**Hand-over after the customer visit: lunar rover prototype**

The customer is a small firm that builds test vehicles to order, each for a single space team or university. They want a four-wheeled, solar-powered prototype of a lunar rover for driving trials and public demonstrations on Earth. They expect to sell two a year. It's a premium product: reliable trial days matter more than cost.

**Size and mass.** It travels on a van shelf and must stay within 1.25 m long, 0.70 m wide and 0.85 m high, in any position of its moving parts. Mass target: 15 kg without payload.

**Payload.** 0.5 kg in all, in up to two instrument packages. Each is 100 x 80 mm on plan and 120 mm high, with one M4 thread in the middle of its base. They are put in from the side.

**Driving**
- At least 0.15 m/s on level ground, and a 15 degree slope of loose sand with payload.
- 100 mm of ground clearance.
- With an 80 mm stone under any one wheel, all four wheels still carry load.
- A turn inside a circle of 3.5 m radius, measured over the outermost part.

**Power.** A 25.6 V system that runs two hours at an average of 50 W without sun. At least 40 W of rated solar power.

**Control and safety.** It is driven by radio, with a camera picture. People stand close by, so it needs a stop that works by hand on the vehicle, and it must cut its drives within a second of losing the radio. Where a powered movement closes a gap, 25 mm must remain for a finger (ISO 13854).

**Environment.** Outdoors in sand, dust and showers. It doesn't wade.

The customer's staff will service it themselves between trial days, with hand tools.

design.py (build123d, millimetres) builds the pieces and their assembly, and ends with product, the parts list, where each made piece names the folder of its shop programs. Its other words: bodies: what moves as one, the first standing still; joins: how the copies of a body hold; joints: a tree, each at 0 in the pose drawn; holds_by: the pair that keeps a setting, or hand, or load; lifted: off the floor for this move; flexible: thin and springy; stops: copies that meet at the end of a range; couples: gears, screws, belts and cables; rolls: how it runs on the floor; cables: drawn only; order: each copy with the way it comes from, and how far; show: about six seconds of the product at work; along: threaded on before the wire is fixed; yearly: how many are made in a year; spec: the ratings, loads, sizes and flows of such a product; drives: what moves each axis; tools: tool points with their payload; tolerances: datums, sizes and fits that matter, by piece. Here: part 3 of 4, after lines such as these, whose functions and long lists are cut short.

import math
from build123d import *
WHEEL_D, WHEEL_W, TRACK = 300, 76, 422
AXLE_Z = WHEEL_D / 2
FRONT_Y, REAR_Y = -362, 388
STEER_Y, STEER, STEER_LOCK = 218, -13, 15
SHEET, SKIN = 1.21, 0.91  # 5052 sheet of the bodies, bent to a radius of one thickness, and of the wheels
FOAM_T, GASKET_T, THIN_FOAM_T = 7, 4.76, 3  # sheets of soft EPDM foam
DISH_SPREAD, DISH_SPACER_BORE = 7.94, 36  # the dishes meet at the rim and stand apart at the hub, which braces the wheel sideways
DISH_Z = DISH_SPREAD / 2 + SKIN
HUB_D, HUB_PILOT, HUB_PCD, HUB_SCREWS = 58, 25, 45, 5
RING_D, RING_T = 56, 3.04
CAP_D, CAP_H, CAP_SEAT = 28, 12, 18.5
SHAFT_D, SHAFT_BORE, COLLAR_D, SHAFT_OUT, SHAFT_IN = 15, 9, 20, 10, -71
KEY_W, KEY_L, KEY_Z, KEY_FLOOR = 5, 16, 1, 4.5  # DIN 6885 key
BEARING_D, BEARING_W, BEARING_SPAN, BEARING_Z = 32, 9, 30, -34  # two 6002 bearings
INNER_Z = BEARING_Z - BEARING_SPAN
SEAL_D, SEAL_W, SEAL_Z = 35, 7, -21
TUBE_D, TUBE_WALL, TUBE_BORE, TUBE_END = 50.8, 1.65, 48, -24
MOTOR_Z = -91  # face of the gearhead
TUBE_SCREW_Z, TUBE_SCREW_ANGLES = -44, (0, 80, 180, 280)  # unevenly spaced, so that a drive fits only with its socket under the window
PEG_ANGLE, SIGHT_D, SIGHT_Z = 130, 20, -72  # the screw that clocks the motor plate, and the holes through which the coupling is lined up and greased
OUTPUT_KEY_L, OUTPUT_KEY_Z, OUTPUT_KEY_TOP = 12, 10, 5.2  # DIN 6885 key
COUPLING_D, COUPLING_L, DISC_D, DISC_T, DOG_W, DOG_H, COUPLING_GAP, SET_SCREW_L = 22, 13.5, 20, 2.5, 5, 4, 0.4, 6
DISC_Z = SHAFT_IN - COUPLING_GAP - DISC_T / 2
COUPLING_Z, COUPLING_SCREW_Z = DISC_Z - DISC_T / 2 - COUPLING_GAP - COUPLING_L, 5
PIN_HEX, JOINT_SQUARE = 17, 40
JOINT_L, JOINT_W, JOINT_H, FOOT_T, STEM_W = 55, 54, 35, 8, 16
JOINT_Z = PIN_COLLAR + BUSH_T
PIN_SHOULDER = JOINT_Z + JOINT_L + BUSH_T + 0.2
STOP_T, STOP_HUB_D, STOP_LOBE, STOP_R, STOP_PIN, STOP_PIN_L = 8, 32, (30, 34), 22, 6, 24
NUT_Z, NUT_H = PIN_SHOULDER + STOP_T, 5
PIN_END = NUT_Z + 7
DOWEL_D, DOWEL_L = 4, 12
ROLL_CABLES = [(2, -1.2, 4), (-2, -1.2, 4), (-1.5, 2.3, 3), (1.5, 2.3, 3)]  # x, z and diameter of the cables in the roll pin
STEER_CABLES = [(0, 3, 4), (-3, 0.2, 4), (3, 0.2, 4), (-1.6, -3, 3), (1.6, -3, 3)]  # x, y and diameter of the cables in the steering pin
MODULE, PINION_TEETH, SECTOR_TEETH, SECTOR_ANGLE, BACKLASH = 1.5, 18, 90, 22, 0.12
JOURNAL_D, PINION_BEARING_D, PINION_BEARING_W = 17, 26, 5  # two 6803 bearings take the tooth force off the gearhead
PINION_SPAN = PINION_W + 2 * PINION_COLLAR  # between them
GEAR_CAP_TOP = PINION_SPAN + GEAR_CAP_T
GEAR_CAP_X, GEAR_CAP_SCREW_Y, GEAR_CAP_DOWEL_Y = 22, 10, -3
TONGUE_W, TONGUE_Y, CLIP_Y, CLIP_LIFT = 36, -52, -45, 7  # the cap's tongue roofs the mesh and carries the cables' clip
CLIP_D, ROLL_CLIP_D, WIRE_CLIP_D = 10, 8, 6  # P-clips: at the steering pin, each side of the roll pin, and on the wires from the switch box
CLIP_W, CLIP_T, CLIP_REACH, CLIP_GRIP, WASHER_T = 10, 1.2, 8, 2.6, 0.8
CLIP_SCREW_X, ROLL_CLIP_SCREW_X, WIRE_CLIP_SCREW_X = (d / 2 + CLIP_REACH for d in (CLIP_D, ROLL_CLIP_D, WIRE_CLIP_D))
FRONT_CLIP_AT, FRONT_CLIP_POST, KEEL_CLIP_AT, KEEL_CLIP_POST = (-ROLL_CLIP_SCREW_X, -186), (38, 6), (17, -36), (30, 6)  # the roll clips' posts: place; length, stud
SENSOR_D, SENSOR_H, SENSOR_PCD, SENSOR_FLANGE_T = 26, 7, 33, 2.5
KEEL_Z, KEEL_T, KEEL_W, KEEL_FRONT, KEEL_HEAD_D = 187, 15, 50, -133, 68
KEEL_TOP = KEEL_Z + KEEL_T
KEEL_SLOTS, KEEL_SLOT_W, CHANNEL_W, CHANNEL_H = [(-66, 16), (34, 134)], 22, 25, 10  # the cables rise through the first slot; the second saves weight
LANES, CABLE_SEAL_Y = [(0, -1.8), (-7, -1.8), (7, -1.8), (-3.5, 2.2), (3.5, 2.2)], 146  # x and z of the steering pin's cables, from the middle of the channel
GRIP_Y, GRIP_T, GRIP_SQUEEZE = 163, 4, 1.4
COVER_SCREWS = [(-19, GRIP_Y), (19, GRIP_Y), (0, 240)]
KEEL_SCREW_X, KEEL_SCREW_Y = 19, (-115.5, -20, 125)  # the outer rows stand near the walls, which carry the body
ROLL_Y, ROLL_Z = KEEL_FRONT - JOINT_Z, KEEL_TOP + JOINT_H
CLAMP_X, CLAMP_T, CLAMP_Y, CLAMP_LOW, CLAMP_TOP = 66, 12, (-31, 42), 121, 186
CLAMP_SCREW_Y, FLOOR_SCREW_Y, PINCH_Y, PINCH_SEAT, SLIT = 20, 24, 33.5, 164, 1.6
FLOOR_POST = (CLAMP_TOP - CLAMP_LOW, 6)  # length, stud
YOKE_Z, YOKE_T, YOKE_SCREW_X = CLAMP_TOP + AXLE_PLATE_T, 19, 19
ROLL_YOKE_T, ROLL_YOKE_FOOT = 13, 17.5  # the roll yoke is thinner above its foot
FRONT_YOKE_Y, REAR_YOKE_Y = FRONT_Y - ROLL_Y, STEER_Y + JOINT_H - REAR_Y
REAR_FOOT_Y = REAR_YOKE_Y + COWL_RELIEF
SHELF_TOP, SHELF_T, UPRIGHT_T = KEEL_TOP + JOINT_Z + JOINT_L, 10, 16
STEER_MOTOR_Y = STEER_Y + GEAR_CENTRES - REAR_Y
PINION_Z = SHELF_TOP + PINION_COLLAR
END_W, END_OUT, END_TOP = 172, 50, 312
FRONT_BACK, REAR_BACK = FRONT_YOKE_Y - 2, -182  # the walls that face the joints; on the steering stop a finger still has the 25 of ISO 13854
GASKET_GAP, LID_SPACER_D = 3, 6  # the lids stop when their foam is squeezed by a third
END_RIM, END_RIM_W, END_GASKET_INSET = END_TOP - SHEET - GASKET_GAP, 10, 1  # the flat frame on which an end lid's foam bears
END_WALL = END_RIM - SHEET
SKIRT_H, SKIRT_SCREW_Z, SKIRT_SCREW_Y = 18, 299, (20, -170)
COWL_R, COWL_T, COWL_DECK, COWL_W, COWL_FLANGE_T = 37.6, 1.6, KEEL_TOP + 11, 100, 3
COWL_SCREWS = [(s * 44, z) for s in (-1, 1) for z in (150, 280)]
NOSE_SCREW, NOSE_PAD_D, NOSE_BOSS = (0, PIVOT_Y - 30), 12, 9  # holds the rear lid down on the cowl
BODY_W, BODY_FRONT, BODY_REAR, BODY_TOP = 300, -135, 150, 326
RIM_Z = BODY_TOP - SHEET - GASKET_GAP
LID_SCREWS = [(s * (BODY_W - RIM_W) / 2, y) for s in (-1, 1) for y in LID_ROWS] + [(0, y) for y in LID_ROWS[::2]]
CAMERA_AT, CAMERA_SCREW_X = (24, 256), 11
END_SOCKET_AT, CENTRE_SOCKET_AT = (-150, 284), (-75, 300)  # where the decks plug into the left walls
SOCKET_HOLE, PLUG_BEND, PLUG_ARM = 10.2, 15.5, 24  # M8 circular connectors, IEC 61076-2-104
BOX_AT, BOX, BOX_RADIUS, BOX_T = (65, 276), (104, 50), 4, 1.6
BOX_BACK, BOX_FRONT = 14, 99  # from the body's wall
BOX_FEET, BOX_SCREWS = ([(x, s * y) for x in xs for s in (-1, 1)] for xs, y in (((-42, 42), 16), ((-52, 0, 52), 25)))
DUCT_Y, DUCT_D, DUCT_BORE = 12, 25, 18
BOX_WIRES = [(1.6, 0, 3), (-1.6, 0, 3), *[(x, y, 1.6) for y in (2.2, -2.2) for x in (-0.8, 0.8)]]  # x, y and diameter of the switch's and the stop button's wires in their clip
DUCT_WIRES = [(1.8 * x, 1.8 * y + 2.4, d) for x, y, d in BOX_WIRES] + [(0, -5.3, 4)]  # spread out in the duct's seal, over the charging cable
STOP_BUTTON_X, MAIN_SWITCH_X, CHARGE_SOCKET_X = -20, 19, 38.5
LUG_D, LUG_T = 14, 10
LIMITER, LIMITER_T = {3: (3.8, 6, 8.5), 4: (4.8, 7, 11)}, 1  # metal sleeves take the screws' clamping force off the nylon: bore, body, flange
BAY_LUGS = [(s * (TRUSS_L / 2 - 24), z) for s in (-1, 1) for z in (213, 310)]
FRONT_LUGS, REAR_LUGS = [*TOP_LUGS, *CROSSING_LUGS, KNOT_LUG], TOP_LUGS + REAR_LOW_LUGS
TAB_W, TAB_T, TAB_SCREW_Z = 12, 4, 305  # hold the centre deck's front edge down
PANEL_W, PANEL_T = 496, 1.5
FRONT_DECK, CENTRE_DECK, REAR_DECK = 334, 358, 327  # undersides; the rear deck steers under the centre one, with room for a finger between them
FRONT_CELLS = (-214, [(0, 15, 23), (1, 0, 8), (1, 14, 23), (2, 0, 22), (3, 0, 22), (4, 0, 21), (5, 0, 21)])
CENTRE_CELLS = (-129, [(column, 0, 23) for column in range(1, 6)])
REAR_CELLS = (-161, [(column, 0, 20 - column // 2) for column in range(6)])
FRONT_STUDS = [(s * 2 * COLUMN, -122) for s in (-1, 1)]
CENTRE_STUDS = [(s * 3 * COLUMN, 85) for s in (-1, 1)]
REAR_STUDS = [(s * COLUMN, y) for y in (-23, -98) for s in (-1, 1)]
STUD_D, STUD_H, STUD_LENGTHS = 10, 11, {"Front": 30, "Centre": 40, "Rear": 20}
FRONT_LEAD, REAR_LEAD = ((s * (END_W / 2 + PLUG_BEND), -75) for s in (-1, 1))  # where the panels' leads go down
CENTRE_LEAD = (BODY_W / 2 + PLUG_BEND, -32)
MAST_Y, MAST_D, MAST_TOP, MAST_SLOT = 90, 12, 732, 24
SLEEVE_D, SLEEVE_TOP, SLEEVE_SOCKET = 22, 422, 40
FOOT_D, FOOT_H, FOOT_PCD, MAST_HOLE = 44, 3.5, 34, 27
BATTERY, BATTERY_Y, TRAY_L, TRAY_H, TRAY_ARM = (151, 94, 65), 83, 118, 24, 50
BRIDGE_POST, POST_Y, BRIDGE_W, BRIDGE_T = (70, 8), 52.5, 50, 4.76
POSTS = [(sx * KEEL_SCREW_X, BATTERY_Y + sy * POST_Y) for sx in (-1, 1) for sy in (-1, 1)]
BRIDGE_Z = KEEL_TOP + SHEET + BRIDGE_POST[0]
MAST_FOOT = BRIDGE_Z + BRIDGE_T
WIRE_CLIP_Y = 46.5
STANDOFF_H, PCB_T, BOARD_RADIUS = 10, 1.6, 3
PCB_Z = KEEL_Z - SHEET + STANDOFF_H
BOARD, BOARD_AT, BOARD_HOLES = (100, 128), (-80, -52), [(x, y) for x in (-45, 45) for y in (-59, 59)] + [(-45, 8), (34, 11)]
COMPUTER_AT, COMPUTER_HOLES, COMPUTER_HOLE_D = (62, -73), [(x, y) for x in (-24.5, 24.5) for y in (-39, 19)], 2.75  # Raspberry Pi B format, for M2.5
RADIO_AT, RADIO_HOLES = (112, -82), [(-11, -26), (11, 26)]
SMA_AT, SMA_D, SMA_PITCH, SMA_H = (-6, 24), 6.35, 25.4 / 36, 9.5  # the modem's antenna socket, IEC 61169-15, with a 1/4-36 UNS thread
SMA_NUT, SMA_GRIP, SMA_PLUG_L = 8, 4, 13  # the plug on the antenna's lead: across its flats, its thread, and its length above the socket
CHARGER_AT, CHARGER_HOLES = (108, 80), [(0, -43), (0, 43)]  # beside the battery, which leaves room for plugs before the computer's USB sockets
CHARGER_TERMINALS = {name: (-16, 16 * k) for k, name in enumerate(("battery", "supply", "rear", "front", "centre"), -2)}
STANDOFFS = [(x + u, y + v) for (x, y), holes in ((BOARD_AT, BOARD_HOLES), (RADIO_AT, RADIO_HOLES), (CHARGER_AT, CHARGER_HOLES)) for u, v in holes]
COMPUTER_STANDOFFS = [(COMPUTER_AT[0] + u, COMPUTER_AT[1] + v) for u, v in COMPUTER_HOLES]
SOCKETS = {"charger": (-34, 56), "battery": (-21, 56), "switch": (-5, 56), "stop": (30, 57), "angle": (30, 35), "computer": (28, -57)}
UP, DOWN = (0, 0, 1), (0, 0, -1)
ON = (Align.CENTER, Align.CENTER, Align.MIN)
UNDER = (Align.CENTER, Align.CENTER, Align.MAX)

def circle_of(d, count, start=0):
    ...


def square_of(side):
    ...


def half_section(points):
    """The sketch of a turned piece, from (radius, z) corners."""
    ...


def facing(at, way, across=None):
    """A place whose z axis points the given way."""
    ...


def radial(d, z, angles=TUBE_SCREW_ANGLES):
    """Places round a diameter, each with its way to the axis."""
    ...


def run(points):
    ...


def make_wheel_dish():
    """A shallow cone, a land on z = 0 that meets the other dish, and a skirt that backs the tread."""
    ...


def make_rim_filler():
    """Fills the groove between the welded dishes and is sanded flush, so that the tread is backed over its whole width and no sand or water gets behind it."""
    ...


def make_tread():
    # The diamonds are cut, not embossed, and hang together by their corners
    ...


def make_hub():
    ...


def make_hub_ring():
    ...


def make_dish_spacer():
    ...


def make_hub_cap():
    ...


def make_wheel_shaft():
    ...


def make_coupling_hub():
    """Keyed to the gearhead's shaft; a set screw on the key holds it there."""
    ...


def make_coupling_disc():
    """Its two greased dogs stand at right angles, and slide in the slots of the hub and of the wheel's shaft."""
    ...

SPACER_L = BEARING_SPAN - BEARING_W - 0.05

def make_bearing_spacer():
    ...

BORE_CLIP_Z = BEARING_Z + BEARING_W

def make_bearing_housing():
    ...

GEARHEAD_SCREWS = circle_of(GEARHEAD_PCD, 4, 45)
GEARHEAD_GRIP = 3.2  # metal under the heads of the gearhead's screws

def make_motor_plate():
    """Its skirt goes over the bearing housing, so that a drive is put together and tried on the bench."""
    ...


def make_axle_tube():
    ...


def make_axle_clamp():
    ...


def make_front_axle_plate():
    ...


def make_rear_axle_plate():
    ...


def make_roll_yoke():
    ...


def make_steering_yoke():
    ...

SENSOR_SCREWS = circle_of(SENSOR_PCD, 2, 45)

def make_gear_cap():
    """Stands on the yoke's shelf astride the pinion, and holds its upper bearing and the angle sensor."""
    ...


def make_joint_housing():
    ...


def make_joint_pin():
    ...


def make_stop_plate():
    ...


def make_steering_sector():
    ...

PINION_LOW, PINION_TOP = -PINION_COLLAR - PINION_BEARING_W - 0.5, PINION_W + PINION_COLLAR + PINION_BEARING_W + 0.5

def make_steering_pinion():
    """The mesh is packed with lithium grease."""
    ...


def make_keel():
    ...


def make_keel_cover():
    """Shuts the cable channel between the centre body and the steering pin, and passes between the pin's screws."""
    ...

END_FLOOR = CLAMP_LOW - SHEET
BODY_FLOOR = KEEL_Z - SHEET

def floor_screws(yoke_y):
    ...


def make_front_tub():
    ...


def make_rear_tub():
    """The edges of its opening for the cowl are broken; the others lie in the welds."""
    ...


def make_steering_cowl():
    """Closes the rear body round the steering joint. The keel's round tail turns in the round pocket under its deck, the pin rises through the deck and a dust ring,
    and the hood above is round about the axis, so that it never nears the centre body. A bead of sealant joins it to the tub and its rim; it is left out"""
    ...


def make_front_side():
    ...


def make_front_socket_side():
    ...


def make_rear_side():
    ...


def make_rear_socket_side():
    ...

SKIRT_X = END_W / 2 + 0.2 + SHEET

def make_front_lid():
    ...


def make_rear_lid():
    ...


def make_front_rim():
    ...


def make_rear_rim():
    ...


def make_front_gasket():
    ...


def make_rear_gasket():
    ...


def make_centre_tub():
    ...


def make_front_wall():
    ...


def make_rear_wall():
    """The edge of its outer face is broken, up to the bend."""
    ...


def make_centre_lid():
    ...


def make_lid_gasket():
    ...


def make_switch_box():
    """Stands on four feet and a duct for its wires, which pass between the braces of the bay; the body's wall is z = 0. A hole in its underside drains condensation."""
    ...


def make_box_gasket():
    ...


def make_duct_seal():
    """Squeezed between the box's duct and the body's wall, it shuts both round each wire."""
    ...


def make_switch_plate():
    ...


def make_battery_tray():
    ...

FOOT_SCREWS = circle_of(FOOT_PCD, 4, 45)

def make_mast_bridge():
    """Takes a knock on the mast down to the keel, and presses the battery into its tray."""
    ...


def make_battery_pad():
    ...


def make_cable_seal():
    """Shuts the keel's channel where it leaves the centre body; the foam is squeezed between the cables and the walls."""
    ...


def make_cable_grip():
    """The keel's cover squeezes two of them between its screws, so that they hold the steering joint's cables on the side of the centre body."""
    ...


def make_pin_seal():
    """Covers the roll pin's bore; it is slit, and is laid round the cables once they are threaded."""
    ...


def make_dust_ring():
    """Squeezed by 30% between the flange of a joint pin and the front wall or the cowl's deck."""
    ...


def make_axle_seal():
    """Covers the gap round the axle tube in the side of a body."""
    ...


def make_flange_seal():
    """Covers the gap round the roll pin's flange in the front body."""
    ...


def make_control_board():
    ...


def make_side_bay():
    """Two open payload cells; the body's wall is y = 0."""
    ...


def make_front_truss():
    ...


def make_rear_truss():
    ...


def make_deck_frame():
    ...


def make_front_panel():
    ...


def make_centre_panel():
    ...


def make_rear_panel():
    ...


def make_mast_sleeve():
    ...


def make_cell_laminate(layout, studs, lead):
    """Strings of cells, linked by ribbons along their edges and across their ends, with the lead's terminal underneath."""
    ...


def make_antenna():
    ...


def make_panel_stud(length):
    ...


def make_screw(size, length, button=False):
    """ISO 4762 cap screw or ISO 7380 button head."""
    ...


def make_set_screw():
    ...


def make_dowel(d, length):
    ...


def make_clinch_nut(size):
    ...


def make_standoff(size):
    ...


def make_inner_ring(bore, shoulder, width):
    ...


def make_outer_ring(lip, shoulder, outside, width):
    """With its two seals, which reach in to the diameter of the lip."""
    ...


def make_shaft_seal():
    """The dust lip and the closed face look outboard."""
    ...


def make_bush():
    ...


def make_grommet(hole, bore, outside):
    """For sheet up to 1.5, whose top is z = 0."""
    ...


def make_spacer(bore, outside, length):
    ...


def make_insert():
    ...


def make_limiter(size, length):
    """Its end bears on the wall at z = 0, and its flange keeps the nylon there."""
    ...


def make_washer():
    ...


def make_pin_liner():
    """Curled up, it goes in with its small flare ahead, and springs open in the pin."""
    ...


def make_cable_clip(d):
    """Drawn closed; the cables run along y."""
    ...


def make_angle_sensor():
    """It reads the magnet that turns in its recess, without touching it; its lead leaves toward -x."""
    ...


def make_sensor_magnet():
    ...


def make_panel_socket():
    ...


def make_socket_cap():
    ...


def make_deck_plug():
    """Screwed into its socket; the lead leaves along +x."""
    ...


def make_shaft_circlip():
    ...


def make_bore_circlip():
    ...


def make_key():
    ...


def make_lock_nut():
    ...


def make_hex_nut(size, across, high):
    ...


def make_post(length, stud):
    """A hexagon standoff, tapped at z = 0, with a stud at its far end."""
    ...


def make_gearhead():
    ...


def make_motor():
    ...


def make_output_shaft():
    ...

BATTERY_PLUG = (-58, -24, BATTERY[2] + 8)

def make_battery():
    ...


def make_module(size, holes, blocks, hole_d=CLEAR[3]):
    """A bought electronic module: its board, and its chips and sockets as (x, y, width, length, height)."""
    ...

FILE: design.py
def make_computer():
    return make_module((56, 85), COMPUTER_HOLES, [(-2, -13, 20, 20, 9), (-24.5, -10, 5, 48, 8.5), (-18, 33, 16, 19, 13.5), (1, 34, 13, 17, 16), (19, 34, 13, 17, 16), (24, -4, 7, 18, 5), (14, -30, 8, 8, 3)],
                       COMPUTER_HOLE_D)


def make_radio():
    """It has no antenna of its own: it sends and receives through its SMA socket alone."""
    with BuildPart() as radio:
        add(make_module((30, 60), RADIO_HOLES, [(0, 0, 24, 34, 5), (*SMA_AT, 7, 7, 2), (5, -24, 12, 6, 7)]))
        with Locations((*SMA_AT, PCB_T)):
            Cylinder(SMA_D / 2, SMA_H, align=ON)
    return radio.part


def make_antenna_plug():
    """Seats on the end of its socket at z = 0; the lead leaves its crimped ferrule along +z."""
    with BuildPart() as plug:
        with BuildSketch():
            RegularPolygon(SMA_NUT / 2, 6, major_radius=False)
        extrude(amount=SMA_GRIP, both=True)
        Cylinder(2, SMA_PLUG_L, align=ON)
        Cylinder(SMA_D / 2, SMA_GRIP, align=UNDER, mode=Mode.SUBTRACT)
    return plug.part


def make_charger():
    return make_module((44, 96), CHARGER_HOLES, [(4, 0, 30, 70, 18), *[(x, y, 8, 12, 11) for x, y in CHARGER_TERMINALS.values()]])


def make_camera():
    """The case seats behind the wall at z = 0, and the lens, which is focused on its M12 x 0.5 thread, looks along +z."""
    with BuildPart() as camera:
        Box(30, 30, 20, align=UNDER)
        fillet(camera.edges().filter_by(Axis.Z), 4)
        with Locations((0, 0, -20)):
            Box(8.3, 4.3, 4, align=UNDER)  # latching JST GH socket, four poles
        Cylinder(6, 10, align=ON)
        with Locations((0, 0, 10)):
            Hole(4.5, 1)
        with Locations((-CAMERA_SCREW_X, 0), (CAMERA_SCREW_X, 0)):
            Cylinder(1.5, 6, align=UNDER, mode=Mode.SUBTRACT)
    return camera.part


EMERGENCY_STOP_D = 22  # threaded body in the hole
EMERGENCY_STOP_COLLAR = 29.5  # collar diameter
EMERGENCY_STOP_COLLAR_H = 11  # collar height
EMERGENCY_STOP_HEAD = 30  # mushroom head diameter
EMERGENCY_STOP_HEAD_H = 19  # head height
EMERGENCY_STOP_RISE = 39  # head's top above the panel, without a key
EMERGENCY_STOP_TRAVEL = 5  # travel to the latch
EMERGENCY_STOP_KEY_D = 0  # lock barrel in the head, 0 for twist release
EMERGENCY_STOP_PANEL = 2  # panel thickness that it is drawn for
EMERGENCY_STOP_MAX_PANEL = 5  # thickest panel
EMERGENCY_STOP_NUT = 29  # fixing ring diameter
EMERGENCY_STOP_NUT_H = 6  # fixing ring height
EMERGENCY_STOP_DEEP = 47  # depth behind the panel's front, without solder tabs
EMERGENCY_STOP_BLOCK_W = 10  # width of one contact block
EMERGENCY_STOP_BLOCK_L = 38  # length of the contact blocks
EMERGENCY_STOP_BLOCKS = 2  # contact blocks side by side
EMERGENCY_STOP_SCREW = 5.5  # head of a terminal screw, turned from behind (0: solder tabs)
EMERGENCY_STOP_TERM_W = 0  # solder tab's width (0: screw terminals)
EMERGENCY_STOP_TERM_T = 0  # solder tab's thickness
EMERGENCY_STOP_TERM_L = 0  # solder tab's length


def make_emergency_stop_body():
    with BuildPart() as body:
        Cylinder(EMERGENCY_STOP_COLLAR / 2, EMERGENCY_STOP_COLLAR_H, align=(Align.CENTER, Align.CENTER, Align.MIN))
        fillet(body.edges().group_by(Axis.Z)[-1], 1.2)
        Cylinder(EMERGENCY_STOP_D / 2, EMERGENCY_STOP_MAX_PANEL + EMERGENCY_STOP_NUT_H + 2, rotation=(180, 0, 0), align=(Align.CENTER, Align.CENTER, Align.MIN))
        with Locations((0, 0, EMERGENCY_STOP_COLLAR_H)):
            Cylinder(0.41 * EMERGENCY_STOP_D + 0.15, 2 * EMERGENCY_STOP_TRAVEL + 2, mode=Mode.SUBTRACT)  # the head's stem slides here
    return body.part


def make_emergency_stop_head():
    with BuildPart() as head:
        with Locations((0, 0, EMERGENCY_STOP_RISE - EMERGENCY_STOP_HEAD_H / 2)):
            Cylinder(EMERGENCY_STOP_HEAD / 2, EMERGENCY_STOP_HEAD_H)
        fillet(head.edges().group_by(Axis.Z)[-1], 0.5 * EMERGENCY_STOP_HEAD_H)
        fillet(head.edges().group_by(Axis.Z)[0], 1.5)
        with Locations((0, 0, EMERGENCY_STOP_COLLAR_H - 0.8)):
            Cylinder(0.41 * EMERGENCY_STOP_D, EMERGENCY_STOP_RISE - EMERGENCY_STOP_COLLAR_H - 2, align=(Align.CENTER, Align.CENTER, Align.MIN))
        if EMERGENCY_STOP_KEY_D:
            with Locations((0, 0, EMERGENCY_STOP_RISE - 1)):
                Cylinder(EMERGENCY_STOP_KEY_D / 2, 5, align=(Align.CENTER, Align.CENTER, Align.MIN))
            with Locations((0, 0, EMERGENCY_STOP_RISE + 4)):
                Box(2, 0.55 * EMERGENCY_STOP_KEY_D, 6, mode=Mode.SUBTRACT)  # keyway
        else:
            with BuildSketch(Plane.XY.offset(EMERGENCY_STOP_RISE)):  # arrows that show the way to turn
                for a in (0, 120, 240):
                    SlotArc(CenterArc((0, 0), 0.19 * EMERGENCY_STOP_HEAD, a, 60), 0.035 * EMERGENCY_STOP_HEAD)
                    with Locations(Location((0.19 * EMERGENCY_STOP_HEAD * math.cos(math.radians(a)), 0.19 * EMERGENCY_STOP_HEAD * math.sin(math.radians(a)), 0), (0, 0, a + 30))):
                        RegularPolygon(0.07 * EMERGENCY_STOP_HEAD, 3)
            extrude(amount=-0.7, mode=Mode.SUBTRACT)
    return head.part


def make_emergency_stop_nut():
    with BuildPart() as nut:
        with Locations((0, 0, -EMERGENCY_STOP_PANEL - EMERGENCY_STOP_NUT_H / 2)):
            Cylinder(EMERGENCY_STOP_NUT / 2, EMERGENCY_STOP_NUT_H)
            with PolarLocations(EMERGENCY_STOP_NUT / 2, 12):
                Cylinder(0.05 * EMERGENCY_STOP_NUT, EMERGENCY_STOP_NUT_H, mode=Mode.SUBTRACT)
            Cylinder(EMERGENCY_STOP_D / 2, EMERGENCY_STOP_NUT_H, mode=Mode.SUBTRACT)
    return nut.part


def make_emergency_stop_contacts():
    top = -EMERGENCY_STOP_MAX_PANEL - EMERGENCY_STOP_NUT_H - 2
    with BuildPart() as contacts:
        with Locations((0, 0, top - 3)):
            Box(EMERGENCY_STOP_COLLAR, EMERGENCY_STOP_COLLAR, 6)  # coupling on the body's end
        fillet(contacts.edges().filter_by(Axis.Z), 2)
        with Locations((0, 0, (top - 6 - EMERGENCY_STOP_DEEP) / 2)):
            with GridLocations(EMERGENCY_STOP_BLOCK_W, 0, EMERGENCY_STOP_BLOCKS, 1):
                Box(EMERGENCY_STOP_BLOCK_W - 0.3, EMERGENCY_STOP_BLOCK_L, EMERGENCY_STOP_DEEP + top - 6)
        if EMERGENCY_STOP_SCREW:
            with GridLocations(EMERGENCY_STOP_BLOCK_W, EMERGENCY_STOP_BLOCK_L, EMERGENCY_STOP_BLOCKS, 2):
                with Locations((0, 0, 8 - EMERGENCY_STOP_DEEP)):
                    Box(4.5, 12, 4.5, mode=Mode.SUBTRACT)  # the wire goes in at the block's end
            with GridLocations(EMERGENCY_STOP_BLOCK_W, EMERGENCY_STOP_BLOCK_L - 10, EMERGENCY_STOP_BLOCKS, 2):
                with Locations((0, 0, -EMERGENCY_STOP_DEEP)):
                    Cylinder(EMERGENCY_STOP_SCREW / 2 + 0.5, 6, mode=Mode.SUBTRACT)
                with Locations((0, 0, 2.2 - EMERGENCY_STOP_DEEP)):
                    Cylinder(EMERGENCY_STOP_SCREW / 2, 2.4)  # terminal screw, sunk
                with Locations((0, 0, 1 - EMERGENCY_STOP_DEEP)):
                    Box(EMERGENCY_STOP_SCREW, 1, 1.6, mode=Mode.SUBTRACT)
        else:
            with Locations((0, 0, -EMERGENCY_STOP_DEEP - EMERGENCY_STOP_TERM_L / 2)):
                with GridLocations(EMERGENCY_STOP_BLOCK_W, EMERGENCY_STOP_BLOCK_L - 1.6 * EMERGENCY_STOP_TERM_W, EMERGENCY_STOP_BLOCKS, 2):
                    Box(EMERGENCY_STOP_TERM_W, EMERGENCY_STOP_TERM_T, EMERGENCY_STOP_TERM_L)
    return contacts.part


def make_switch_body():
    """The case seats behind the wall at z = 0."""
    with BuildPart() as body:
        Box(29, 17.5, 20, align=UNDER)
        Cylinder(6, 12, align=ON)
        with Locations((0, 0, 3)):
            Cylinder(4.35, 9, align=ON, mode=Mode.SUBTRACT)
        with Locations((-9.5, 0, -20), (0, 0, -20)):
            Box(0.8, 6.3, 8, align=UNDER)
    return body.part


SWITCH_PIVOT, SWITCH_TILT, SWITCH_BALL_D, SWITCH_NUT = 10, 13, 8.6, (12, 15, 2.5)


def make_switch_lever():
    with BuildPart() as lever:
        Sphere(SWITCH_BALL_D / 2)
        Cone(2, 3, 19, align=ON)
        fillet(lever.edges().group_by(Axis.Z)[-1], 2)
    return lever.part


def make_switch_boot():
    """Moulded over the switch's nut: its base seals on the plate, and its lip rides on the lever's ball."""
    with BuildPart() as boot:
        revolve(half_section([(6, SHEET), (9.7, SHEET), (9.7, 5, 0.6), (7.2, 5), (7.2, 12.9, 1), (0, 12.9), (0, 12.1), (6, 12.1)]), Axis.Z)
        with Locations((0, 0, SWITCH_PIVOT)):
            Sphere(SWITCH_BALL_D / 2 - 0.15, mode=Mode.SUBTRACT)
        with BuildSketch(Plane.XY.offset(SHEET)):
            RegularPolygon(SWITCH_NUT[1] / 2, 6, major_radius=False)
        extrude(amount=SWITCH_NUT[2], mode=Mode.SUBTRACT)
    return boot.part


# ---------------------------------------------------------------- places

def point(frame, *at):
    return tuple((frame * Pos(*at)).position)


def way(frame, *along):
    return tuple((frame * Pos(*along)).position - frame.position)


CENTRE = Location()
FRONT = Pos(0, FRONT_Y) * Rot(0, 0, 180)
REAR = Pos(0, STEER_Y) * Rot(0, 0, STEER) * Pos(0, REAR_Y - STEER_Y)
ENDS = [FRONT, REAR]
YOKES = [(FRONT, FRONT_YOKE_Y), (REAR, REAR_FOOT_Y)]
WHEEL_NAMES = ["front left wheel", "front right wheel", "rear right wheel", "rear left wheel"]
WHEELS = [end * facing((s * TRACK / 2, 0, AXLE_Z), (s, 0, 0), UP) for end in ENDS for s in (-1, 1)]
CLAMPS = [end * Pos(s * CLAMP_X, 0, AXLE_Z) * Plane.YZ.location for end in ENDS for s in (-1, 1)]
PINS = [Pos(0, ROLL_Y, ROLL_Z) * Rot(-90, 0, 0), Pos(0, STEER_Y, KEEL_TOP)]
HOUSINGS = [PINS[0] * Pos(0, 0, JOINT_Z), PINS[1] * Rot(0, 0, STEER) * Pos(0, 0, JOINT_Z)]
STEER_MOTOR = REAR * Pos(0, STEER_MOTOR_Y, SHELF_TOP - SHELF_T)
PINION_TURN = Rot(0, 0, STEER * SECTOR_TEETH / PINION_TEETH - 90)
PINION = REAR * Pos(0, STEER_MOTOR_Y, PINION_Z) * PINION_TURN
SHELF = REAR * Pos(0, STEER_MOTOR_Y, SHELF_TOP)
PINION_BEARINGS = [SHELF * Pos(0, 0, z) for z in (-PINION_BEARING_W, PINION_SPAN)]
SENSOR = SHELF * Pos(0, 0, GEAR_CAP_TOP)
CLIP = SENSOR * Pos(0, CLIP_Y, CLIP_LIFT)
CLIP_POSTS = [FRONT * Pos(*FRONT_CLIP_AT, YOKE_Z + FRONT_CLIP_POST[0]) * Rot(0, 0, 180), Pos(*KEEL_CLIP_AT, KEEL_TOP + KEEL_CLIP_POST[0])]
ROLL_CLIPS = [top * Pos(-ROLL_CLIP_SCREW_X, 0) for top in CLIP_POSTS]
WIRE_CLIP = Pos(0, WIRE_CLIP_Y, MAST_FOOT) * Rot(0, 0, 90)
CLIP_SEATS = [at * Pos(0, 0, CLIP_GRIP) for at in (*CLIP_POSTS, CLIP * Pos(CLIP_SCREW_X, 0), WIRE_CLIP * Pos(WIRE_CLIP_SCREW_X, 0))]
MOTORS = [wheel * Pos(0, 0, MOTOR_Z) for wheel in WHEELS] + [STEER_MOTOR]
LIDS = [(FRONT, END_TOP, FRONT_STUDS), (CENTRE, BODY_TOP, CENTRE_STUDS), (REAR, END_TOP, REAR_STUDS)]
BAYS = [Pos(s * BODY_W / 2, 0) * Rot(0, 0, -s * 90) for s in (-1, 1)]
LUGS = [bay * facing((x, 0, z), (0, 1, 0)) for bay in BAYS for x, z in BAY_LUGS] + [end * facing((x, END_OUT, z), (0, 1, 0)) for end, lugs in zip(ENDS, (FRONT_LUGS, REAR_LUGS)) for x, z in lugs]
SKIRTS = [end * facing((s * END_W / 2, y, SKIRT_SCREW_Z), (s, 0, 0)) for end in ENDS for s in (-1, 1) for y in SKIRT_SCREW_Y]

COWL_HOLES = [REAR * facing((x, REAR_BACK, z), (0, -1, 0)) for x, z in COWL_SCREWS]
TABS = [facing((x, BODY_FRONT, TAB_SCREW_Z), (0, -1, 0)) for x, y in CENTRE_STUDS]
BEHIND = Pos(0, 0, -SHEET) * Rot(180, 0, 0)  # from the near face of a sheet to a nut behind it
TRAY = Pos(0, BATTERY_Y, KEEL_TOP)
BATTERY_SOCKET = point(TRAY * Pos(0, 0, SHEET), *BATTERY_PLUG)
ANTENNA_SOCKET = Pos(*RADIO_AT, PCB_Z) * Pos(*SMA_AT, PCB_T + SMA_H)
CAMERA = FRONT * facing((CAMERA_AT[0], END_OUT - SHEET, CAMERA_AT[1]), (0, 1, 0), (1, 0, 0))
SWITCH_BOX = facing((BODY_W / 2, *BOX_AT), (1, 0, 0), (0, 1, 0))
SWITCH_PLATE = SWITCH_BOX * Pos(0, 0, BOX_FRONT)
STOP_BUTTON = SWITCH_PLATE * Pos(STOP_BUTTON_X, 0, SHEET) * Rot(0, 0, 90)
MAIN_SWITCH = SWITCH_PLATE * Pos(MAIN_SWITCH_X, 0) * Rot(0, 0, 90)
CHARGE_SOCKET = SWITCH_PLATE * Pos(CHARGE_SOCKET_X, 0, SHEET)
DECK_SOCKETS = [FRONT * facing((-END_W / 2, *END_SOCKET_AT), (-1, 0, 0), (0, 1, 0)), facing((BODY_W / 2, *CENTRE_SOCKET_AT), (1, 0, 0), (0, 1, 0)),
                REAR * facing((END_W / 2, *END_SOCKET_AT), (1, 0, 0), (0, 1, 0))]

if __name__ == "__main__":
    dish, tread, hub, hub_ring, hub_cap, shaft = make_wheel_dish(), make_tread(), make_hub(), make_hub_ring(), make_hub_cap(), make_wheel_shaft()
    spacer, bearing_housing, motor_plate, tube, clamp = make_bearing_spacer(), make_bearing_housing(), make_motor_plate(), make_axle_tube(), make_axle_clamp()
    inner_ring, outer_ring = make_inner_ring(SHAFT_D, 20.4, BEARING_W), make_outer_ring(20.5, 26.6, BEARING_D, BEARING_W)
    pinion_inner_ring, pinion_outer_ring = make_inner_ring(JOURNAL_D, 19.9, PINION_BEARING_W), make_outer_ring(20, 23.6, PINION_BEARING_D, PINION_BEARING_W)
    seal, shaft_circlip, bore_circlip, key, peg = make_shaft_seal(), make_shaft_circlip(), make_bore_circlip(), make_key(), make_set_screw()
    gearhead, motor, output_shaft = make_gearhead(), make_motor(), make_output_shaft()
    pin, joint_housing, bush, lock_nut, post = make_joint_pin(), make_joint_housing(), make_bush(), make_lock_nut(), make_post(*FLOOR_POST)
    stop_pin, dowel, bay, dust_ring, axle_seal = make_dowel(STOP_PIN, STOP_PIN_L), make_dowel(DOWEL_D, DOWEL_L), make_side_bay(), make_dust_ring(), make_axle_seal()
    dish_spacer, lid_spacer, bridge_post, stud = make_dish_spacer(), make_spacer(3.2, LID_SPACER_D, GASKET_GAP), make_post(*BRIDGE_POST), {name: make_panel_stud(length) for name, length in STUD_LENGTHS.items()}
    insert, standoff, computer_standoff, clinch_m3, clinch_m4 = make_insert(), make_standoff(3), make_standoff(2.5), make_clinch_nut(3), make_clinch_nut(4)
    panel_socket, socket_nut, deck_plug = make_panel_socket(), make_hex_nut(10, 12, 2.5), make_deck_plug()
    coupling_hub, coupling_disc, rim_filler, liner, roll_clip, washer = make_coupling_hub(), make_coupling_disc(), make_rim_filler(), make_pin_liner(), make_cable_clip(ROLL_CLIP_D), make_washer()
    cable_grip, lug_limiter, tab_limiter, cowl_limiter = make_cable_grip(), make_limiter(4, LUG_T), make_limiter(4, TAB_T), make_limiter(3, COWL_FLANGE_T)
    button_m25x5, button_m3x5, button_m3x8, button_m3x10, button_m5x20 = (make_screw(size, length, button=True) for size, length in ((2.5, 5), (3, 5), (3, 8), (3, 10), (5, 20)))
    button_m4x8, button_m4x10, button_m4x16, button_m4x20 = (make_screw(4, length, button=True) for length in (8, 10, 16, 20))
    cap_m4x10, cap_m4x25, cap_m5x16, cap_m5x20, cap_m5x25, cap_m6x20 = (make_screw(size, length) for size, length in ((4, 10), (4, 25), (5, 16), (5, 20), (5, 25), (6, 20)))
    assembly = Compound(children=[
        make_centre_tub(),  # Centre tub-1
        Pos(0, BODY_FRONT) * make_front_wall(),  # Front wall-1
        Pos(0, BODY_REAR) * Rot(0, 0, 180) * make_rear_wall(),  # Rear wall-1
        Pos(0, 0, RIM_Z + (GASKET_GAP - GASKET_T) / 2) * make_lid_gasket(),  # Lid gasket-1
        *[Pos(x, y, RIM_Z) * lid_spacer for x, y in LID_SCREWS],  # Lid spacer
        Pos(0, 0, BODY_TOP - SHEET) * make_centre_lid(),  # Centre lid-1
        *[Pos(x, y, RIM_Z) * BEHIND * clinch_m3 for x, y in LID_SCREWS],  # Lid nut
        *[Pos(x, y, BODY_TOP) * button_m3x8 for x, y in LID_SCREWS],  # Lid screw, thread lock
        Pos(0, 0, KEEL_Z) * make_keel(),  # Keel-1
        *[facing((s * KEEL_SCREW_X, y, BODY_FLOOR), DOWN) * button_m4x10 for s in (-1, 1) for y in KEEL_SCREW_Y],  # Keel screw, thread lock
        facing((0, CABLE_SEAL_Y, KEEL_Z + CHANNEL_H / 2), (0, 1, 0), (-1, 0, 0)) * make_cable_seal(),  # Cable seal-1
        *[facing((0, y, KEEL_Z + CHANNEL_H / 2), (0, 1, 0), (-1, 0, 0)) * cable_grip for y in (GRIP_Y - GRIP_T, GRIP_Y)],  # Cable grip
        Pos(0, 0, KEEL_Z - SHEET) * make_keel_cover(),  # Keel cover-1
        *[facing((x, y, KEEL_Z - SHEET), DOWN) * button_m4x8 for x, y in COVER_SCREWS],  # Cover screw, thread lock
        *[at * dust_ring for at in (facing((0, BODY_FRONT, ROLL_Z), (0, -1, 0)), facing((0, STEER_Y, COWL_DECK), DOWN))],  # Dust ring
        FRONT * facing((0, FRONT_BACK, ROLL_Z), (0, -1, 0)) * make_flange_seal(),  # Flange seal-1
        facing((0, ROLL_Y - ROLL_YOKE_T, ROLL_Z), (0, -1, 0), (1, 0, 0)) * make_pin_seal(),  # Pin seal-1

        *[at * pin for at in PINS],  # Joint pin
        *[at * liner for at in PINS],  # Pin liner
        *[at * joint_housing for at in HOUSINGS],  # Joint housing
        *[at * end * bush for at in HOUSINGS for end in (Rot(180, 0, 0), Pos(0, 0, JOINT_L))],  # Bush
        *[at * Pos(0, STOP_R, JOINT_L + STOP_T - STOP_PIN_L) * stop_pin for at in HOUSINGS],  # Stop pin
        *[at * facing((s * JOINT_SQUARE / 2, JOINT_H - 5, JOINT_L / 2), (0, 1, 0)) * dowel for at in HOUSINGS for s in (-1, 1)],  # Dowel
        *[at * facing((x, JOINT_H - FOOT_T, JOINT_L / 2 + z), (0, -1, 0)) * cap_m5x16 for at in HOUSINGS for x, z in square_of(JOINT_SQUARE)],  # Housing screw, thread lock
        *[PINS[0] * facing((x, y, -ROLL_YOKE_T), DOWN) * cap_m5x20 for x, y in square_of(JOINT_SQUARE)],  # Roll pin screw, thread lock
        *[PINS[1] * facing((x, y, -KEEL_T), DOWN) * button_m5x20 for x, y in square_of(JOINT_SQUARE)],  # Steering pin screw, thread lock
        PINS[0] * Pos(0, 0, PIN_SHOULDER) * make_stop_plate(),  # Stop plate-1
        PINS[1] * Pos(0, 0, PIN_SHOULDER) * make_steering_sector(),  # Steering sector-1
        *[at * Pos(0, 0, NUT_Z) * lock_nut for at in PINS],  # Lock nut, thread lock
        PINION * make_steering_pinion(),  # Steering pinion-1
        *[at * pinion_inner_ring for at in PINION_BEARINGS],  # Pinion bearing inner ring
        *[at * pinion_outer_ring for at in PINION_BEARINGS],  # Pinion bearing outer ring
        SHELF * make_gear_cap(),  # Gear cap-1
        *[SHELF * Pos(s * GEAR_CAP_X, GEAR_CAP_DOWEL_Y, 5 - DOWEL_L) * dowel for s in (-1, 1)],  # Gear cap dowel
        *[SENSOR * Pos(s * GEAR_CAP_X, GEAR_CAP_SCREW_Y) * cap_m4x25 for s in (-1, 1)],  # Gear cap screw, thread lock
        PINION * Pos(0, 0, PINION_TOP) * make_sensor_magnet(),  # Sensor magnet-1
        SENSOR * make_angle_sensor(),  # Steering angle sensor-1
        *[SENSOR * Pos(x, y, SENSOR_FLANGE_T) * button_m3x8 for x, y in SENSOR_SCREWS],  # Sensor screw, thread lock
        CLIP * make_cable_clip(CLIP_D),  # Cable clip-1
        CLIP * Pos(CLIP_SCREW_X, 0, -CLIP_LIFT) * make_spacer(4.2, 8, CLIP_LIFT),  # Clip spacer-1
        CLIP_POSTS[0] * Rot(180, 0, 0) * make_post(*FRONT_CLIP_POST),  # Front clip post, thread lock-1
        CLIP_POSTS[1] * Rot(180, 0, 0) * make_post(*KEEL_CLIP_POST),  # Keel clip post, thread lock-1
        *[at * roll_clip for at in ROLL_CLIPS],  # Roll cable clip
        WIRE_CLIP * make_cable_clip(WIRE_CLIP_D),  # Wire clip-1
        *[at * washer for at in CLIP_SEATS],  # Clip washer
        *[at * Pos(0, 0, WASHER_T) * button_m4x10 for at in CLIP_SEATS[:2]],  # Roll clip screw, thread lock
        CLIP_SEATS[2] * Pos(0, 0, WASHER_T) * button_m4x16,  # Clip screw, thread lock-1
        CLIP_SEATS[3] * Pos(0, 0, WASHER_T) * button_m4x8,  # Wire clip screw, thread lock-1
        PINS[0] * Rot(0, 0, 180) * make_roll_yoke(),  # Roll yoke-1
        REAR * make_steering_yoke(),  # Steering yoke-1
        *[end * facing((s * YOKE_SCREW_X, y + YOKE_T / 2, CLAMP_TOP), DOWN) * cap_m6x20 for end, y in YOKES for s in (-1, 1)],  # Yoke screw, thread lock
        FRONT * Pos(0, 0, CLAMP_TOP) * make_front_axle_plate(),  # Front axle plate-1
        REAR * Pos(0, 0, CLAMP_TOP) * make_rear_axle_plate(),  # Rear axle plate-1
        *[end * Pos(0, y + YOKE_T / 2, CLAMP_LOW) * Rot(0, 0, 15) * post for end, y in YOKES],  # Floor post, thread lock
        *[at * clamp for at in CLAMPS],  # Axle clamp
        *[at * facing((s * CLAMP_SCREW_Y, YOKE_Z - AXLE_Z, 0), (0, 1, 0)) * cap_m5x16 for at in CLAMPS for s in (-1, 1)],  # Clamp screw, thread lock
        *[at * facing((PINCH_Y, PINCH_SEAT - AXLE_Z, 0), (0, 1, 0)) * cap_m5x25 for at in CLAMPS],  # Pinch screw, thread lock
        *[end * facing((0, 0, AXLE_Z), (1, 0, 0), UP) * tube for end in ENDS],  # Axle tube

        *[at * gearhead for at in MOTORS],  # Gearhead
        *[at * motor for at in MOTORS],  # Motor with encoder
        *[at * output_shaft for at in (*MOTORS[:4], STEER_MOTOR * PINION_TURN)],  # Output shaft
        *[at * Pos(x, y, GEARHEAD_GRIP) * cap_m4x10 for at in MOTORS for x, y in GEARHEAD_SCREWS],  # Gearhead screw, thread lock
        *[at * motor_plate for at in MOTORS[:4]],  # Motor plate
        *[at * Pos(0, 0, COUPLING_Z) * coupling_hub for at in WHEELS],  # Coupling hub
        *[at * facing((OUTPUT_KEY_TOP + SET_SCREW_L, 0, COUPLING_Z + COUPLING_SCREW_Z), (1, 0, 0)) * peg for at in WHEELS],  # Coupling screw, thread lock
        *[at * Pos(0, 0, DISC_Z) * coupling_disc for at in WHEELS],  # Coupling disc
        *[at * bearing_housing for at in WHEELS],  # Bearing housing
        *[at * facing(place, -Vector(along)) * peg for at in WHEELS for place, along in radial(TUBE_BORE - 0.4, TUBE_SCREW_Z, [PEG_ANGLE])],  # Set screw, thread lock
        *[at * facing(place, -Vector(along)) * button_m4x10 for at in WHEELS for place, along in radial(TUBE_D, TUBE_SCREW_Z)],  # Tube screw, thread lock
        *[at * shaft for at in WHEELS],  # Wheel shaft
        *[at * Pos(0, 0, z) * inner_ring for at in WHEELS for z in (BEARING_Z, INNER_Z)],  # Bearing inner ring
        *[at * Pos(0, 0, z) * outer_ring for at in WHEELS for z in (BEARING_Z, INNER_Z)],  # Bearing outer ring
        *[at * Pos(0, 0, BEARING_Z - SPACER_L) * spacer for at in WHEELS],  # Bearing spacer
        *[at * Pos(0, 0, INNER_Z - 1) * shaft_circlip for at in WHEELS],  # Shaft circlip
        *[at * Pos(0, 0, BORE_CLIP_Z) * bore_circlip for at in WHEELS],  # Bore circlip
        *[at * Pos(0, 0, SEAL_Z) * seal for at in WHEELS],  # Shaft seal
        *[at * facing((KEY_FLOOR, 0, KEY_Z), (1, 0, 0), UP) * key for at in WHEELS],  # Key
        *[at * hub for at in WHEELS],  # Hub
        *[at * side * dish for at in WHEELS for side in (Rot(180, 0, 0), Location())],  # Wheel dish
        *[at * Pos(0, 0, -DISH_SPREAD / 2) * dish_spacer for at in WHEELS],  # Dish spacer
        *[at * rim_filler for at in WHEELS],  # Rim filler
        *[at * tread for at in WHEELS],  # Tread
        *[at * Pos(0, 0, DISH_Z) * hub_ring for at in WHEELS],  # Hub ring
        *[at * Pos(x, y, DISH_Z + RING_T) * button_m4x20 for at in WHEELS for x, y in circle_of(HUB_PCD, HUB_SCREWS)],  # Hub screw, thread lock
        *[at * hub_cap for at in WHEELS],  # Hub cap
        *[at * Pos(0, 0, CAP_SEAT) * cap_m5x16 for at in WHEELS],  # Cap screw, thread lock

        FRONT * make_front_tub(),  # Front tub-1
        REAR * make_rear_tub(),  # Rear tub-1
        FRONT * Plane.YZ.offset(END_W / 2 - SHEET).location * make_front_side(),  # Front side-1
        FRONT * Plane.YZ.offset(-END_W / 2).location * make_front_socket_side(),  # Front socket side-1
        REAR * Plane.YZ.offset(-END_W / 2).location * make_rear_side(),  # Rear side-1
        REAR * Plane.YZ.offset(END_W / 2 - SHEET).location * make_rear_socket_side(),  # Rear socket side-1
        FRONT * Pos(0, 0, END_WALL) * make_front_rim(),  # Front rim-1
        REAR * Pos(0, 0, END_WALL) * make_rear_rim(),  # Rear rim-1
        *[end * facing((s * END_W / 2, 0, AXLE_Z), (s, 0, 0)) * axle_seal for end in ENDS for s in (-1, 1)],  # Axle seal
        REAR * make_steering_cowl(),  # Steering cowl-1
        *[at * BEHIND * clinch_m3 for at in COWL_HOLES],  # Cowl nut
        *[at * cowl_limiter for at in COWL_HOLES],  # Cowl sleeve
        *[at * Pos(0, 0, COWL_FLANGE_T + LIMITER_T) * button_m3x8 for at in COWL_HOLES],  # Cowl screw, thread lock
        *[end * facing((u, v, END_FLOOR), DOWN) * button_m4x10 for end, y in YOKES for u, v in floor_screws(y)],  # Floor screw, thread lock
        FRONT * make_front_lid(),  # Front lid-1
        REAR * make_rear_lid(),  # Rear lid-1
        FRONT * Pos(0, 0, END_TOP - SHEET - GASKET_T) * make_front_gasket(),  # Front gasket-1
        REAR * Pos(0, 0, END_TOP - SHEET - GASKET_T) * make_rear_gasket(),  # Rear gasket-1
        *[at * BEHIND * clinch_m3 for at in SKIRTS],  # Skirt nut
        *[at * Pos(0, 0, SKIRT_X - END_W / 2) * button_m3x5 for at in SKIRTS],  # Skirt screw, thread lock
        REAR * Pos(*NOSE_SCREW, END_WALL) * insert,  # Cowl insert-1
        REAR * Pos(*NOSE_SCREW, END_RIM) * lid_spacer,  # Nose spacer-1
        REAR * Pos(*NOSE_SCREW, END_TOP) * button_m3x10,  # Nose screw, thread lock-1

        *[at * bay for at in BAYS],  # Side bay
        FRONT * make_front_truss(),  # Front truss-1
        REAR * make_rear_truss(),  # Rear truss-1
        make_deck_frame(),  # Deck frame-1
        *[at * BEHIND * clinch_m4 for at in LUGS],  # Truss nut
        *[at * lug_limiter for at in LUGS],  # Truss sleeve
        *[at * Pos(0, 0, LUG_T + LIMITER_T) * button_m4x16 for at in LUGS],  # Truss screw, thread lock
        *[at * BEHIND * clinch_m4 for at in TABS],  # Tab nut
        *[at * tab_limiter for at in TABS],  # Tab sleeve
        *[at * Pos(0, 0, TAB_T + LIMITER_T) * button_m4x10 for at in TABS],  # Tab screw, thread lock
        FRONT * Pos(0, 0, FRONT_DECK) * make_front_panel(),  # Front panel-1
        Pos(0, 0, CENTRE_DECK) * make_centre_panel(),  # Centre panel-1
        REAR * Pos(0, 0, REAR_DECK) * make_rear_panel(),  # Rear panel-1
        FRONT * Pos(0, 0, FRONT_DECK + PANEL_T) * make_cell_laminate(FRONT_CELLS, FRONT_STUDS, FRONT_LEAD),  # Front solar cells-1
        Pos(0, 0, CENTRE_DECK + PANEL_T) * make_cell_laminate(CENTRE_CELLS, CENTRE_STUDS, CENTRE_LEAD),  # Centre solar cells-1
        REAR * Pos(0, 0, REAR_DECK + PANEL_T) * make_cell_laminate(REAR_CELLS, REAR_STUDS, REAR_LEAD),  # Rear solar cells-1
        *[FRONT * Pos(x, y, FRONT_DECK + PANEL_T) * stud["Front"] for x, y in FRONT_STUDS],  # Front stud
        *[Pos(x, y, CENTRE_DECK + PANEL_T) * stud["Centre"] for x, y in CENTRE_STUDS],  # Centre stud
        *[REAR * Pos(x, y, REAR_DECK + PANEL_T) * stud["Rear"] for x, y in REAR_STUDS],  # Rear stud
        *[at * Pos(x, y, lid) * BEHIND * clinch_m4 for at, lid, studs in LIDS for x, y in studs],  # Stud nut
        *[at * panel_socket for at in (*DECK_SOCKETS, CHARGE_SOCKET)],  # Panel socket
        *[at * BEHIND * socket_nut for at in (*DECK_SOCKETS, CHARGE_SOCKET)],  # Socket nut
        *[at * deck_plug for at in DECK_SOCKETS],  # Deck plug
        CHARGE_SOCKET * make_socket_cap(),  # Socket cap-1
        Pos(0, MAST_Y, MAST_FOOT) * make_mast_sleeve(),  # Mast sleeve-1
        *[Pos(x, MAST_Y + y, MAST_FOOT + FOOT_H) * button_m4x8 for x, y in FOOT_SCREWS],  # Mast screw, thread lock
        Pos(0, MAST_Y, BODY_TOP) * make_grommet(MAST_HOLE, SLEEVE_D - 1, MAST_HOLE + 6),  # Mast grommet-1
        Pos(0, MAST_Y, SLEEVE_TOP - SLEEVE_SOCKET) * make_antenna(),  # Antenna mast-1

        TRAY * make_battery_tray(),  # Battery tray-1
        TRAY * Pos(0, 0, SHEET) * make_battery(),  # Battery-1
        Pos(0, BATTERY_Y, BRIDGE_Z - FOAM_T) * make_battery_pad(),  # Battery pad-1
        *[Pos(x, y, BRIDGE_Z) * Rot(180, 0, 0) * bridge_post for x, y in POSTS],  # Bridge post, thread lock
        Pos(0, BATTERY_Y, BRIDGE_Z) * make_mast_bridge(),  # Mast bridge-1
        *[Pos(x, y, MAST_FOOT) * button_m4x10 for x, y in POSTS],  # Bridge screw, thread lock
        *[Pos(x, y, BODY_FLOOR) * standoff for x, y in STANDOFFS],  # Standoff
        *[Pos(x, y, PCB_Z + PCB_T) * button_m3x5 for x, y in STANDOFFS],  # Board screw, thread lock
        *[Pos(x, y, BODY_FLOOR) * computer_standoff for x, y in COMPUTER_STANDOFFS],  # Computer standoff
        *[Pos(x, y, PCB_Z + PCB_T) * button_m25x5 for x, y in COMPUTER_STANDOFFS],  # Computer screw, thread lock
        Pos(*BOARD_AT, PCB_Z) * make_control_board(),  # Control board-1
        Pos(*COMPUTER_AT, PCB_Z) * make_computer(),  # Computer-1
        Pos(*RADIO_AT, PCB_Z) * make_radio(),  # Radio modem-1
        ANTENNA_SOCKET * make_antenna_plug(),  # Antenna plug-1
        Pos(*CHARGER_AT, PCB_Z) * make_charger(),  # Charge controller-1
        CAMERA * make_camera(),  # Camera-1
        *[CAMERA * Pos(s * CAMERA_SCREW_X, 0, SHEET) * button_m3x5 for s in (-1, 1)],  # Camera screw, thread lock
        SWITCH_BOX * make_switch_box(),  # Switch box-1
        *[SWITCH_BOX * Pos(x, y) * BEHIND * clinch_m4 for x, y in BOX_FEET],  # Box nut
        *[SWITCH_BOX * Pos(x, y) * lug_limiter for x, y in BOX_FEET],  # Box sleeve
        *[SWITCH_BOX * Pos(x, y, LUG_T + LIMITER_T) * button_m4x16 for x, y in BOX_FEET],  # Box screw, thread lock
        SWITCH_BOX * Pos(0, DUCT_Y) * make_duct_seal(),  # Duct seal-1
        SWITCH_PLATE * Pos(0, 0, -THIN_FOAM_T) * make_box_gasket(),  # Box gasket-1
        *[SWITCH_PLATE * Pos(x, y) * insert for x, y in BOX_SCREWS],  # Box insert
        SWITCH_PLATE * make_switch_plate(),  # Switch plate-1
        *[SWITCH_PLATE * Pos(x, y, SHEET) * button_m3x5 for x, y in BOX_SCREWS],  # Plate screw, thread lock
        STOP_BUTTON * make_emergency_stop_body(),  # Stop button body-1
        STOP_BUTTON * make_emergency_stop_head(),  # Stop button head-1
        STOP_BUTTON * Pos(0, 0, EMERGENCY_STOP_PANEL - SHEET) * make_emergency_stop_nut(),  # Stop button nut-1
        STOP_BUTTON * make_emergency_stop_contacts(),  # Stop button contacts-1
        MAIN_SWITCH * make_switch_body(),  # Main switch body-1
        MAIN_SWITCH * Pos(0, 0, SWITCH_PIVOT) * Rot(0, -SWITCH_TILT, 0) * make_switch_lever(),  # Main switch lever-1
        MAIN_SWITCH * Pos(0, 0, SHEET) * make_hex_nut(*SWITCH_NUT),  # Main switch nut-1
        MAIN_SWITCH * make_switch_boot(),  # Main switch boot-1
    ])


# ---------------------------------------------------------------- product

def copies(name, *numbers):
    return [f"{name}-{n}" for n in numbers]


def share(k, counts):
    """The copies that belong to the k-th wheel, joint or module, counted from 0."""
    return [f"{name}-{k * count + n + 1}" for name, count in counts.items() for n in range(count)]


def on_truss(k, *names):
    """The copies at the lugs of the k-th lattice: the two bays, then the front and the rear truss."""
    counts = [len(lugs) for lugs in (BAY_LUGS, BAY_LUGS, FRONT_LUGS, REAR_LUGS)]
    return [f"{name}-{sum(counts[:k]) + n + 1}" for name in names for n in range(counts[k])]


def made(name, material, finish, **more):
    return {name: {"folder": name.lower().replace(" ", "_"), "material": material, "finish": finish, **more}}


def thread(male, d, pitch, start, end, x=0, y=0):
    return {"male": male, "d": d, "pitch": pitch, "from": [x, y, start], "to": [x, y, end]}


def unit(name, material, finish, grams, *threads):
    return {"bought": name, "material": material, "finish": finish, "grams": grams, **({"threads": list(threads)} if threads else {})}


def post_unit(length, stud):
    return unit(f"hex standoff M4 x {length}, male-female, 8 across flats", "aluminium", "aluminium", round(0.145 * length, 1), thread(False, 4, 0.7, 0, 12), thread(True, 4, 0.7, length, length + stud))


def limiter_unit(size, length, grams):
    bore, body, flange = LIMITER[size]
    return unit(f"flanged compression limiter M{size} x {length}, knurled, bore {bore}, outside {body}, flange {flange}", "aluminium", "aluminium", grams)


def clip_unit(d, grams):
    return {**unit(f"nylon P-clip {d} mm, {CLIP_W} wide, M4, black", "pa6", "black plastic", grams), "flexible": True}


def flanks(width, z, turn=0):
    """The two sides of a dog or a slot of the coupling."""
    return [{"at": point(Rot(0, 0, turn), s * width / 2, (SHAFT_BORE + SHAFT_D) / 4, z), "place": 0.015} for s in (-1, 1)]


def drawing(datums, *features):
    return {"general": "ISO 2768-mK", **({"datums": [list(at) for at in datums]} if datums else {}), "features": list(features)}


def fit(at, size, **more):
    return {"at": list(at), "size": size, **more}

def put(what, along=None, travel=30):
    return {"put": what if isinstance(what, list) else [what], **({"from": list(along), "travel": travel} if along else {})}


def put_by(what, *moves):
    return {"put": what if isinstance(what, list) else [what], "path": [list(move) for move in moves]}


def group(name, *steps):
    return {"group": name, "steps": list(steps)}


def on(body, frame, *corners):
    return [(body, Vector(point(frame, *corner))) for corner in corners]


def cable(d, finish, corners):
    """A cable along straight runs, bent at each corner to a radius of 3.5 diameters."""
    ways = [(b - a).normalized() for (_, a), (_, b) in run(corners)]
    through = [(*corners[0], ways[0])]
    for (body, at), before, after in zip(corners[1:], ways, ways[1:]):
        reach = 3.5 * d * math.tan(math.radians(before.get_angle(after)) / 2)
        through += [(body, at - before * reach, before), (body, at + after * reach, after)] if reach > 0.1 else [(body, at, after)]
    return {"d": d, "finish": finish, "through": [[body, [round(v, 2) for v in at], [round(v, 3) for v in along]] for body, at, along in through + [(*corners[-1], ways[-1])]]}


def drop(x, y, high, low):
    """Down onto a socket in the centre body."""
    return on("centre", CENTRE, (x, y, high), (x, y, low))


def to_board(socket, high, pole=0):
    return drop(BOARD_AT[0] + socket[0] + pole, BOARD_AT[1] + socket[1], high, SOCKET_TOP)


def to_charger(name, high):
    x, y = CHARGER_TERMINALS[name]
    return drop(CHARGER_AT[0] + x, CHARGER_AT[1] + y, high, PCB_TOP + 11)


def to_usb(stack, high):
    """Down before the computer, and level into the mouth of a USB socket."""
    x, mouth, z = COMPUTER_AT[0] + stack, COMPUTER_AT[1] + 42.5, PCB_TOP + 4
    return on("centre", CENTRE, (x, mouth + 44, high), (x, mouth + 44, z), (x, mouth, z))


def deck_lead(body, frame, lead, deck, socket):
    """A deck's own lead, from its terminal to its plug."""
    return cable(3.5, "black rubber", on(body, frame, (*lead, deck), (*lead, socket[1]), (lead[0], socket[0] + PLUG_ARM, socket[1])))


def through_duct(lane, turn):
    """From the switch box into the centre body."""
    x, y, d = DUCT_WIRES[lane]
    return on("centre", SWITCH_BOX, (x, DUCT_Y + y, BOX_BACK + 12), (x, DUCT_Y + y, -turn))


def in_clip(body, clip, d, lane, *along):
    return on(body, clip, *[(lane[0], y, CLIP_T + d / 2 + lane[1]) for y in along])


def box_wire(lane, finish, start, turn, socket, pole):
    """Through the duct and the clip on the mast's bridge to the control board."""
    held = in_clip("centre", WIRE_CLIP, WIRE_CLIP_D, BOX_WIRES[lane], -20, turn)
    return cable(BOX_WIRES[lane][2], finish, start + through_duct(lane, 20) + held + to_board(SOCKETS[socket], held[-1][1].Z, pole))


def stop_wire(block, end, lane, turn, pole):
    return box_wire(lane, "yellow rubber", on("centre", STOP_BUTTON, (5 * block, 13 * end, -39), (5 * block, 27 * end, -39), (5 * block, 27 * end, -55)), turn, "stop", pole)


def through_roll_pin(lane, turn):
    """From the clip in the front body, through the pin's liner, to the clip on the keel. The roll only twists the cables between the two."""
    x, z, d = ROLL_CABLES[lane]
    pin = on("front", CENTRE, (x, ROLL_Y, ROLL_Z + z)) + on("centre", CENTRE, (x, ROLL_Y + PIN_END + 3, ROLL_Z + z))
    return in_clip("front", ROLL_CLIPS[0], ROLL_CLIP_D, (x, z), -30) + pin + in_clip("centre", ROLL_CLIPS[1], ROLL_CLIP_D, (x, z), -8, turn)


def clip_height(lane):
    return point(CLIP, 0, 0, CLIP_T + CLIP_D / 2 - STEER_CABLES[lane][1])[2]
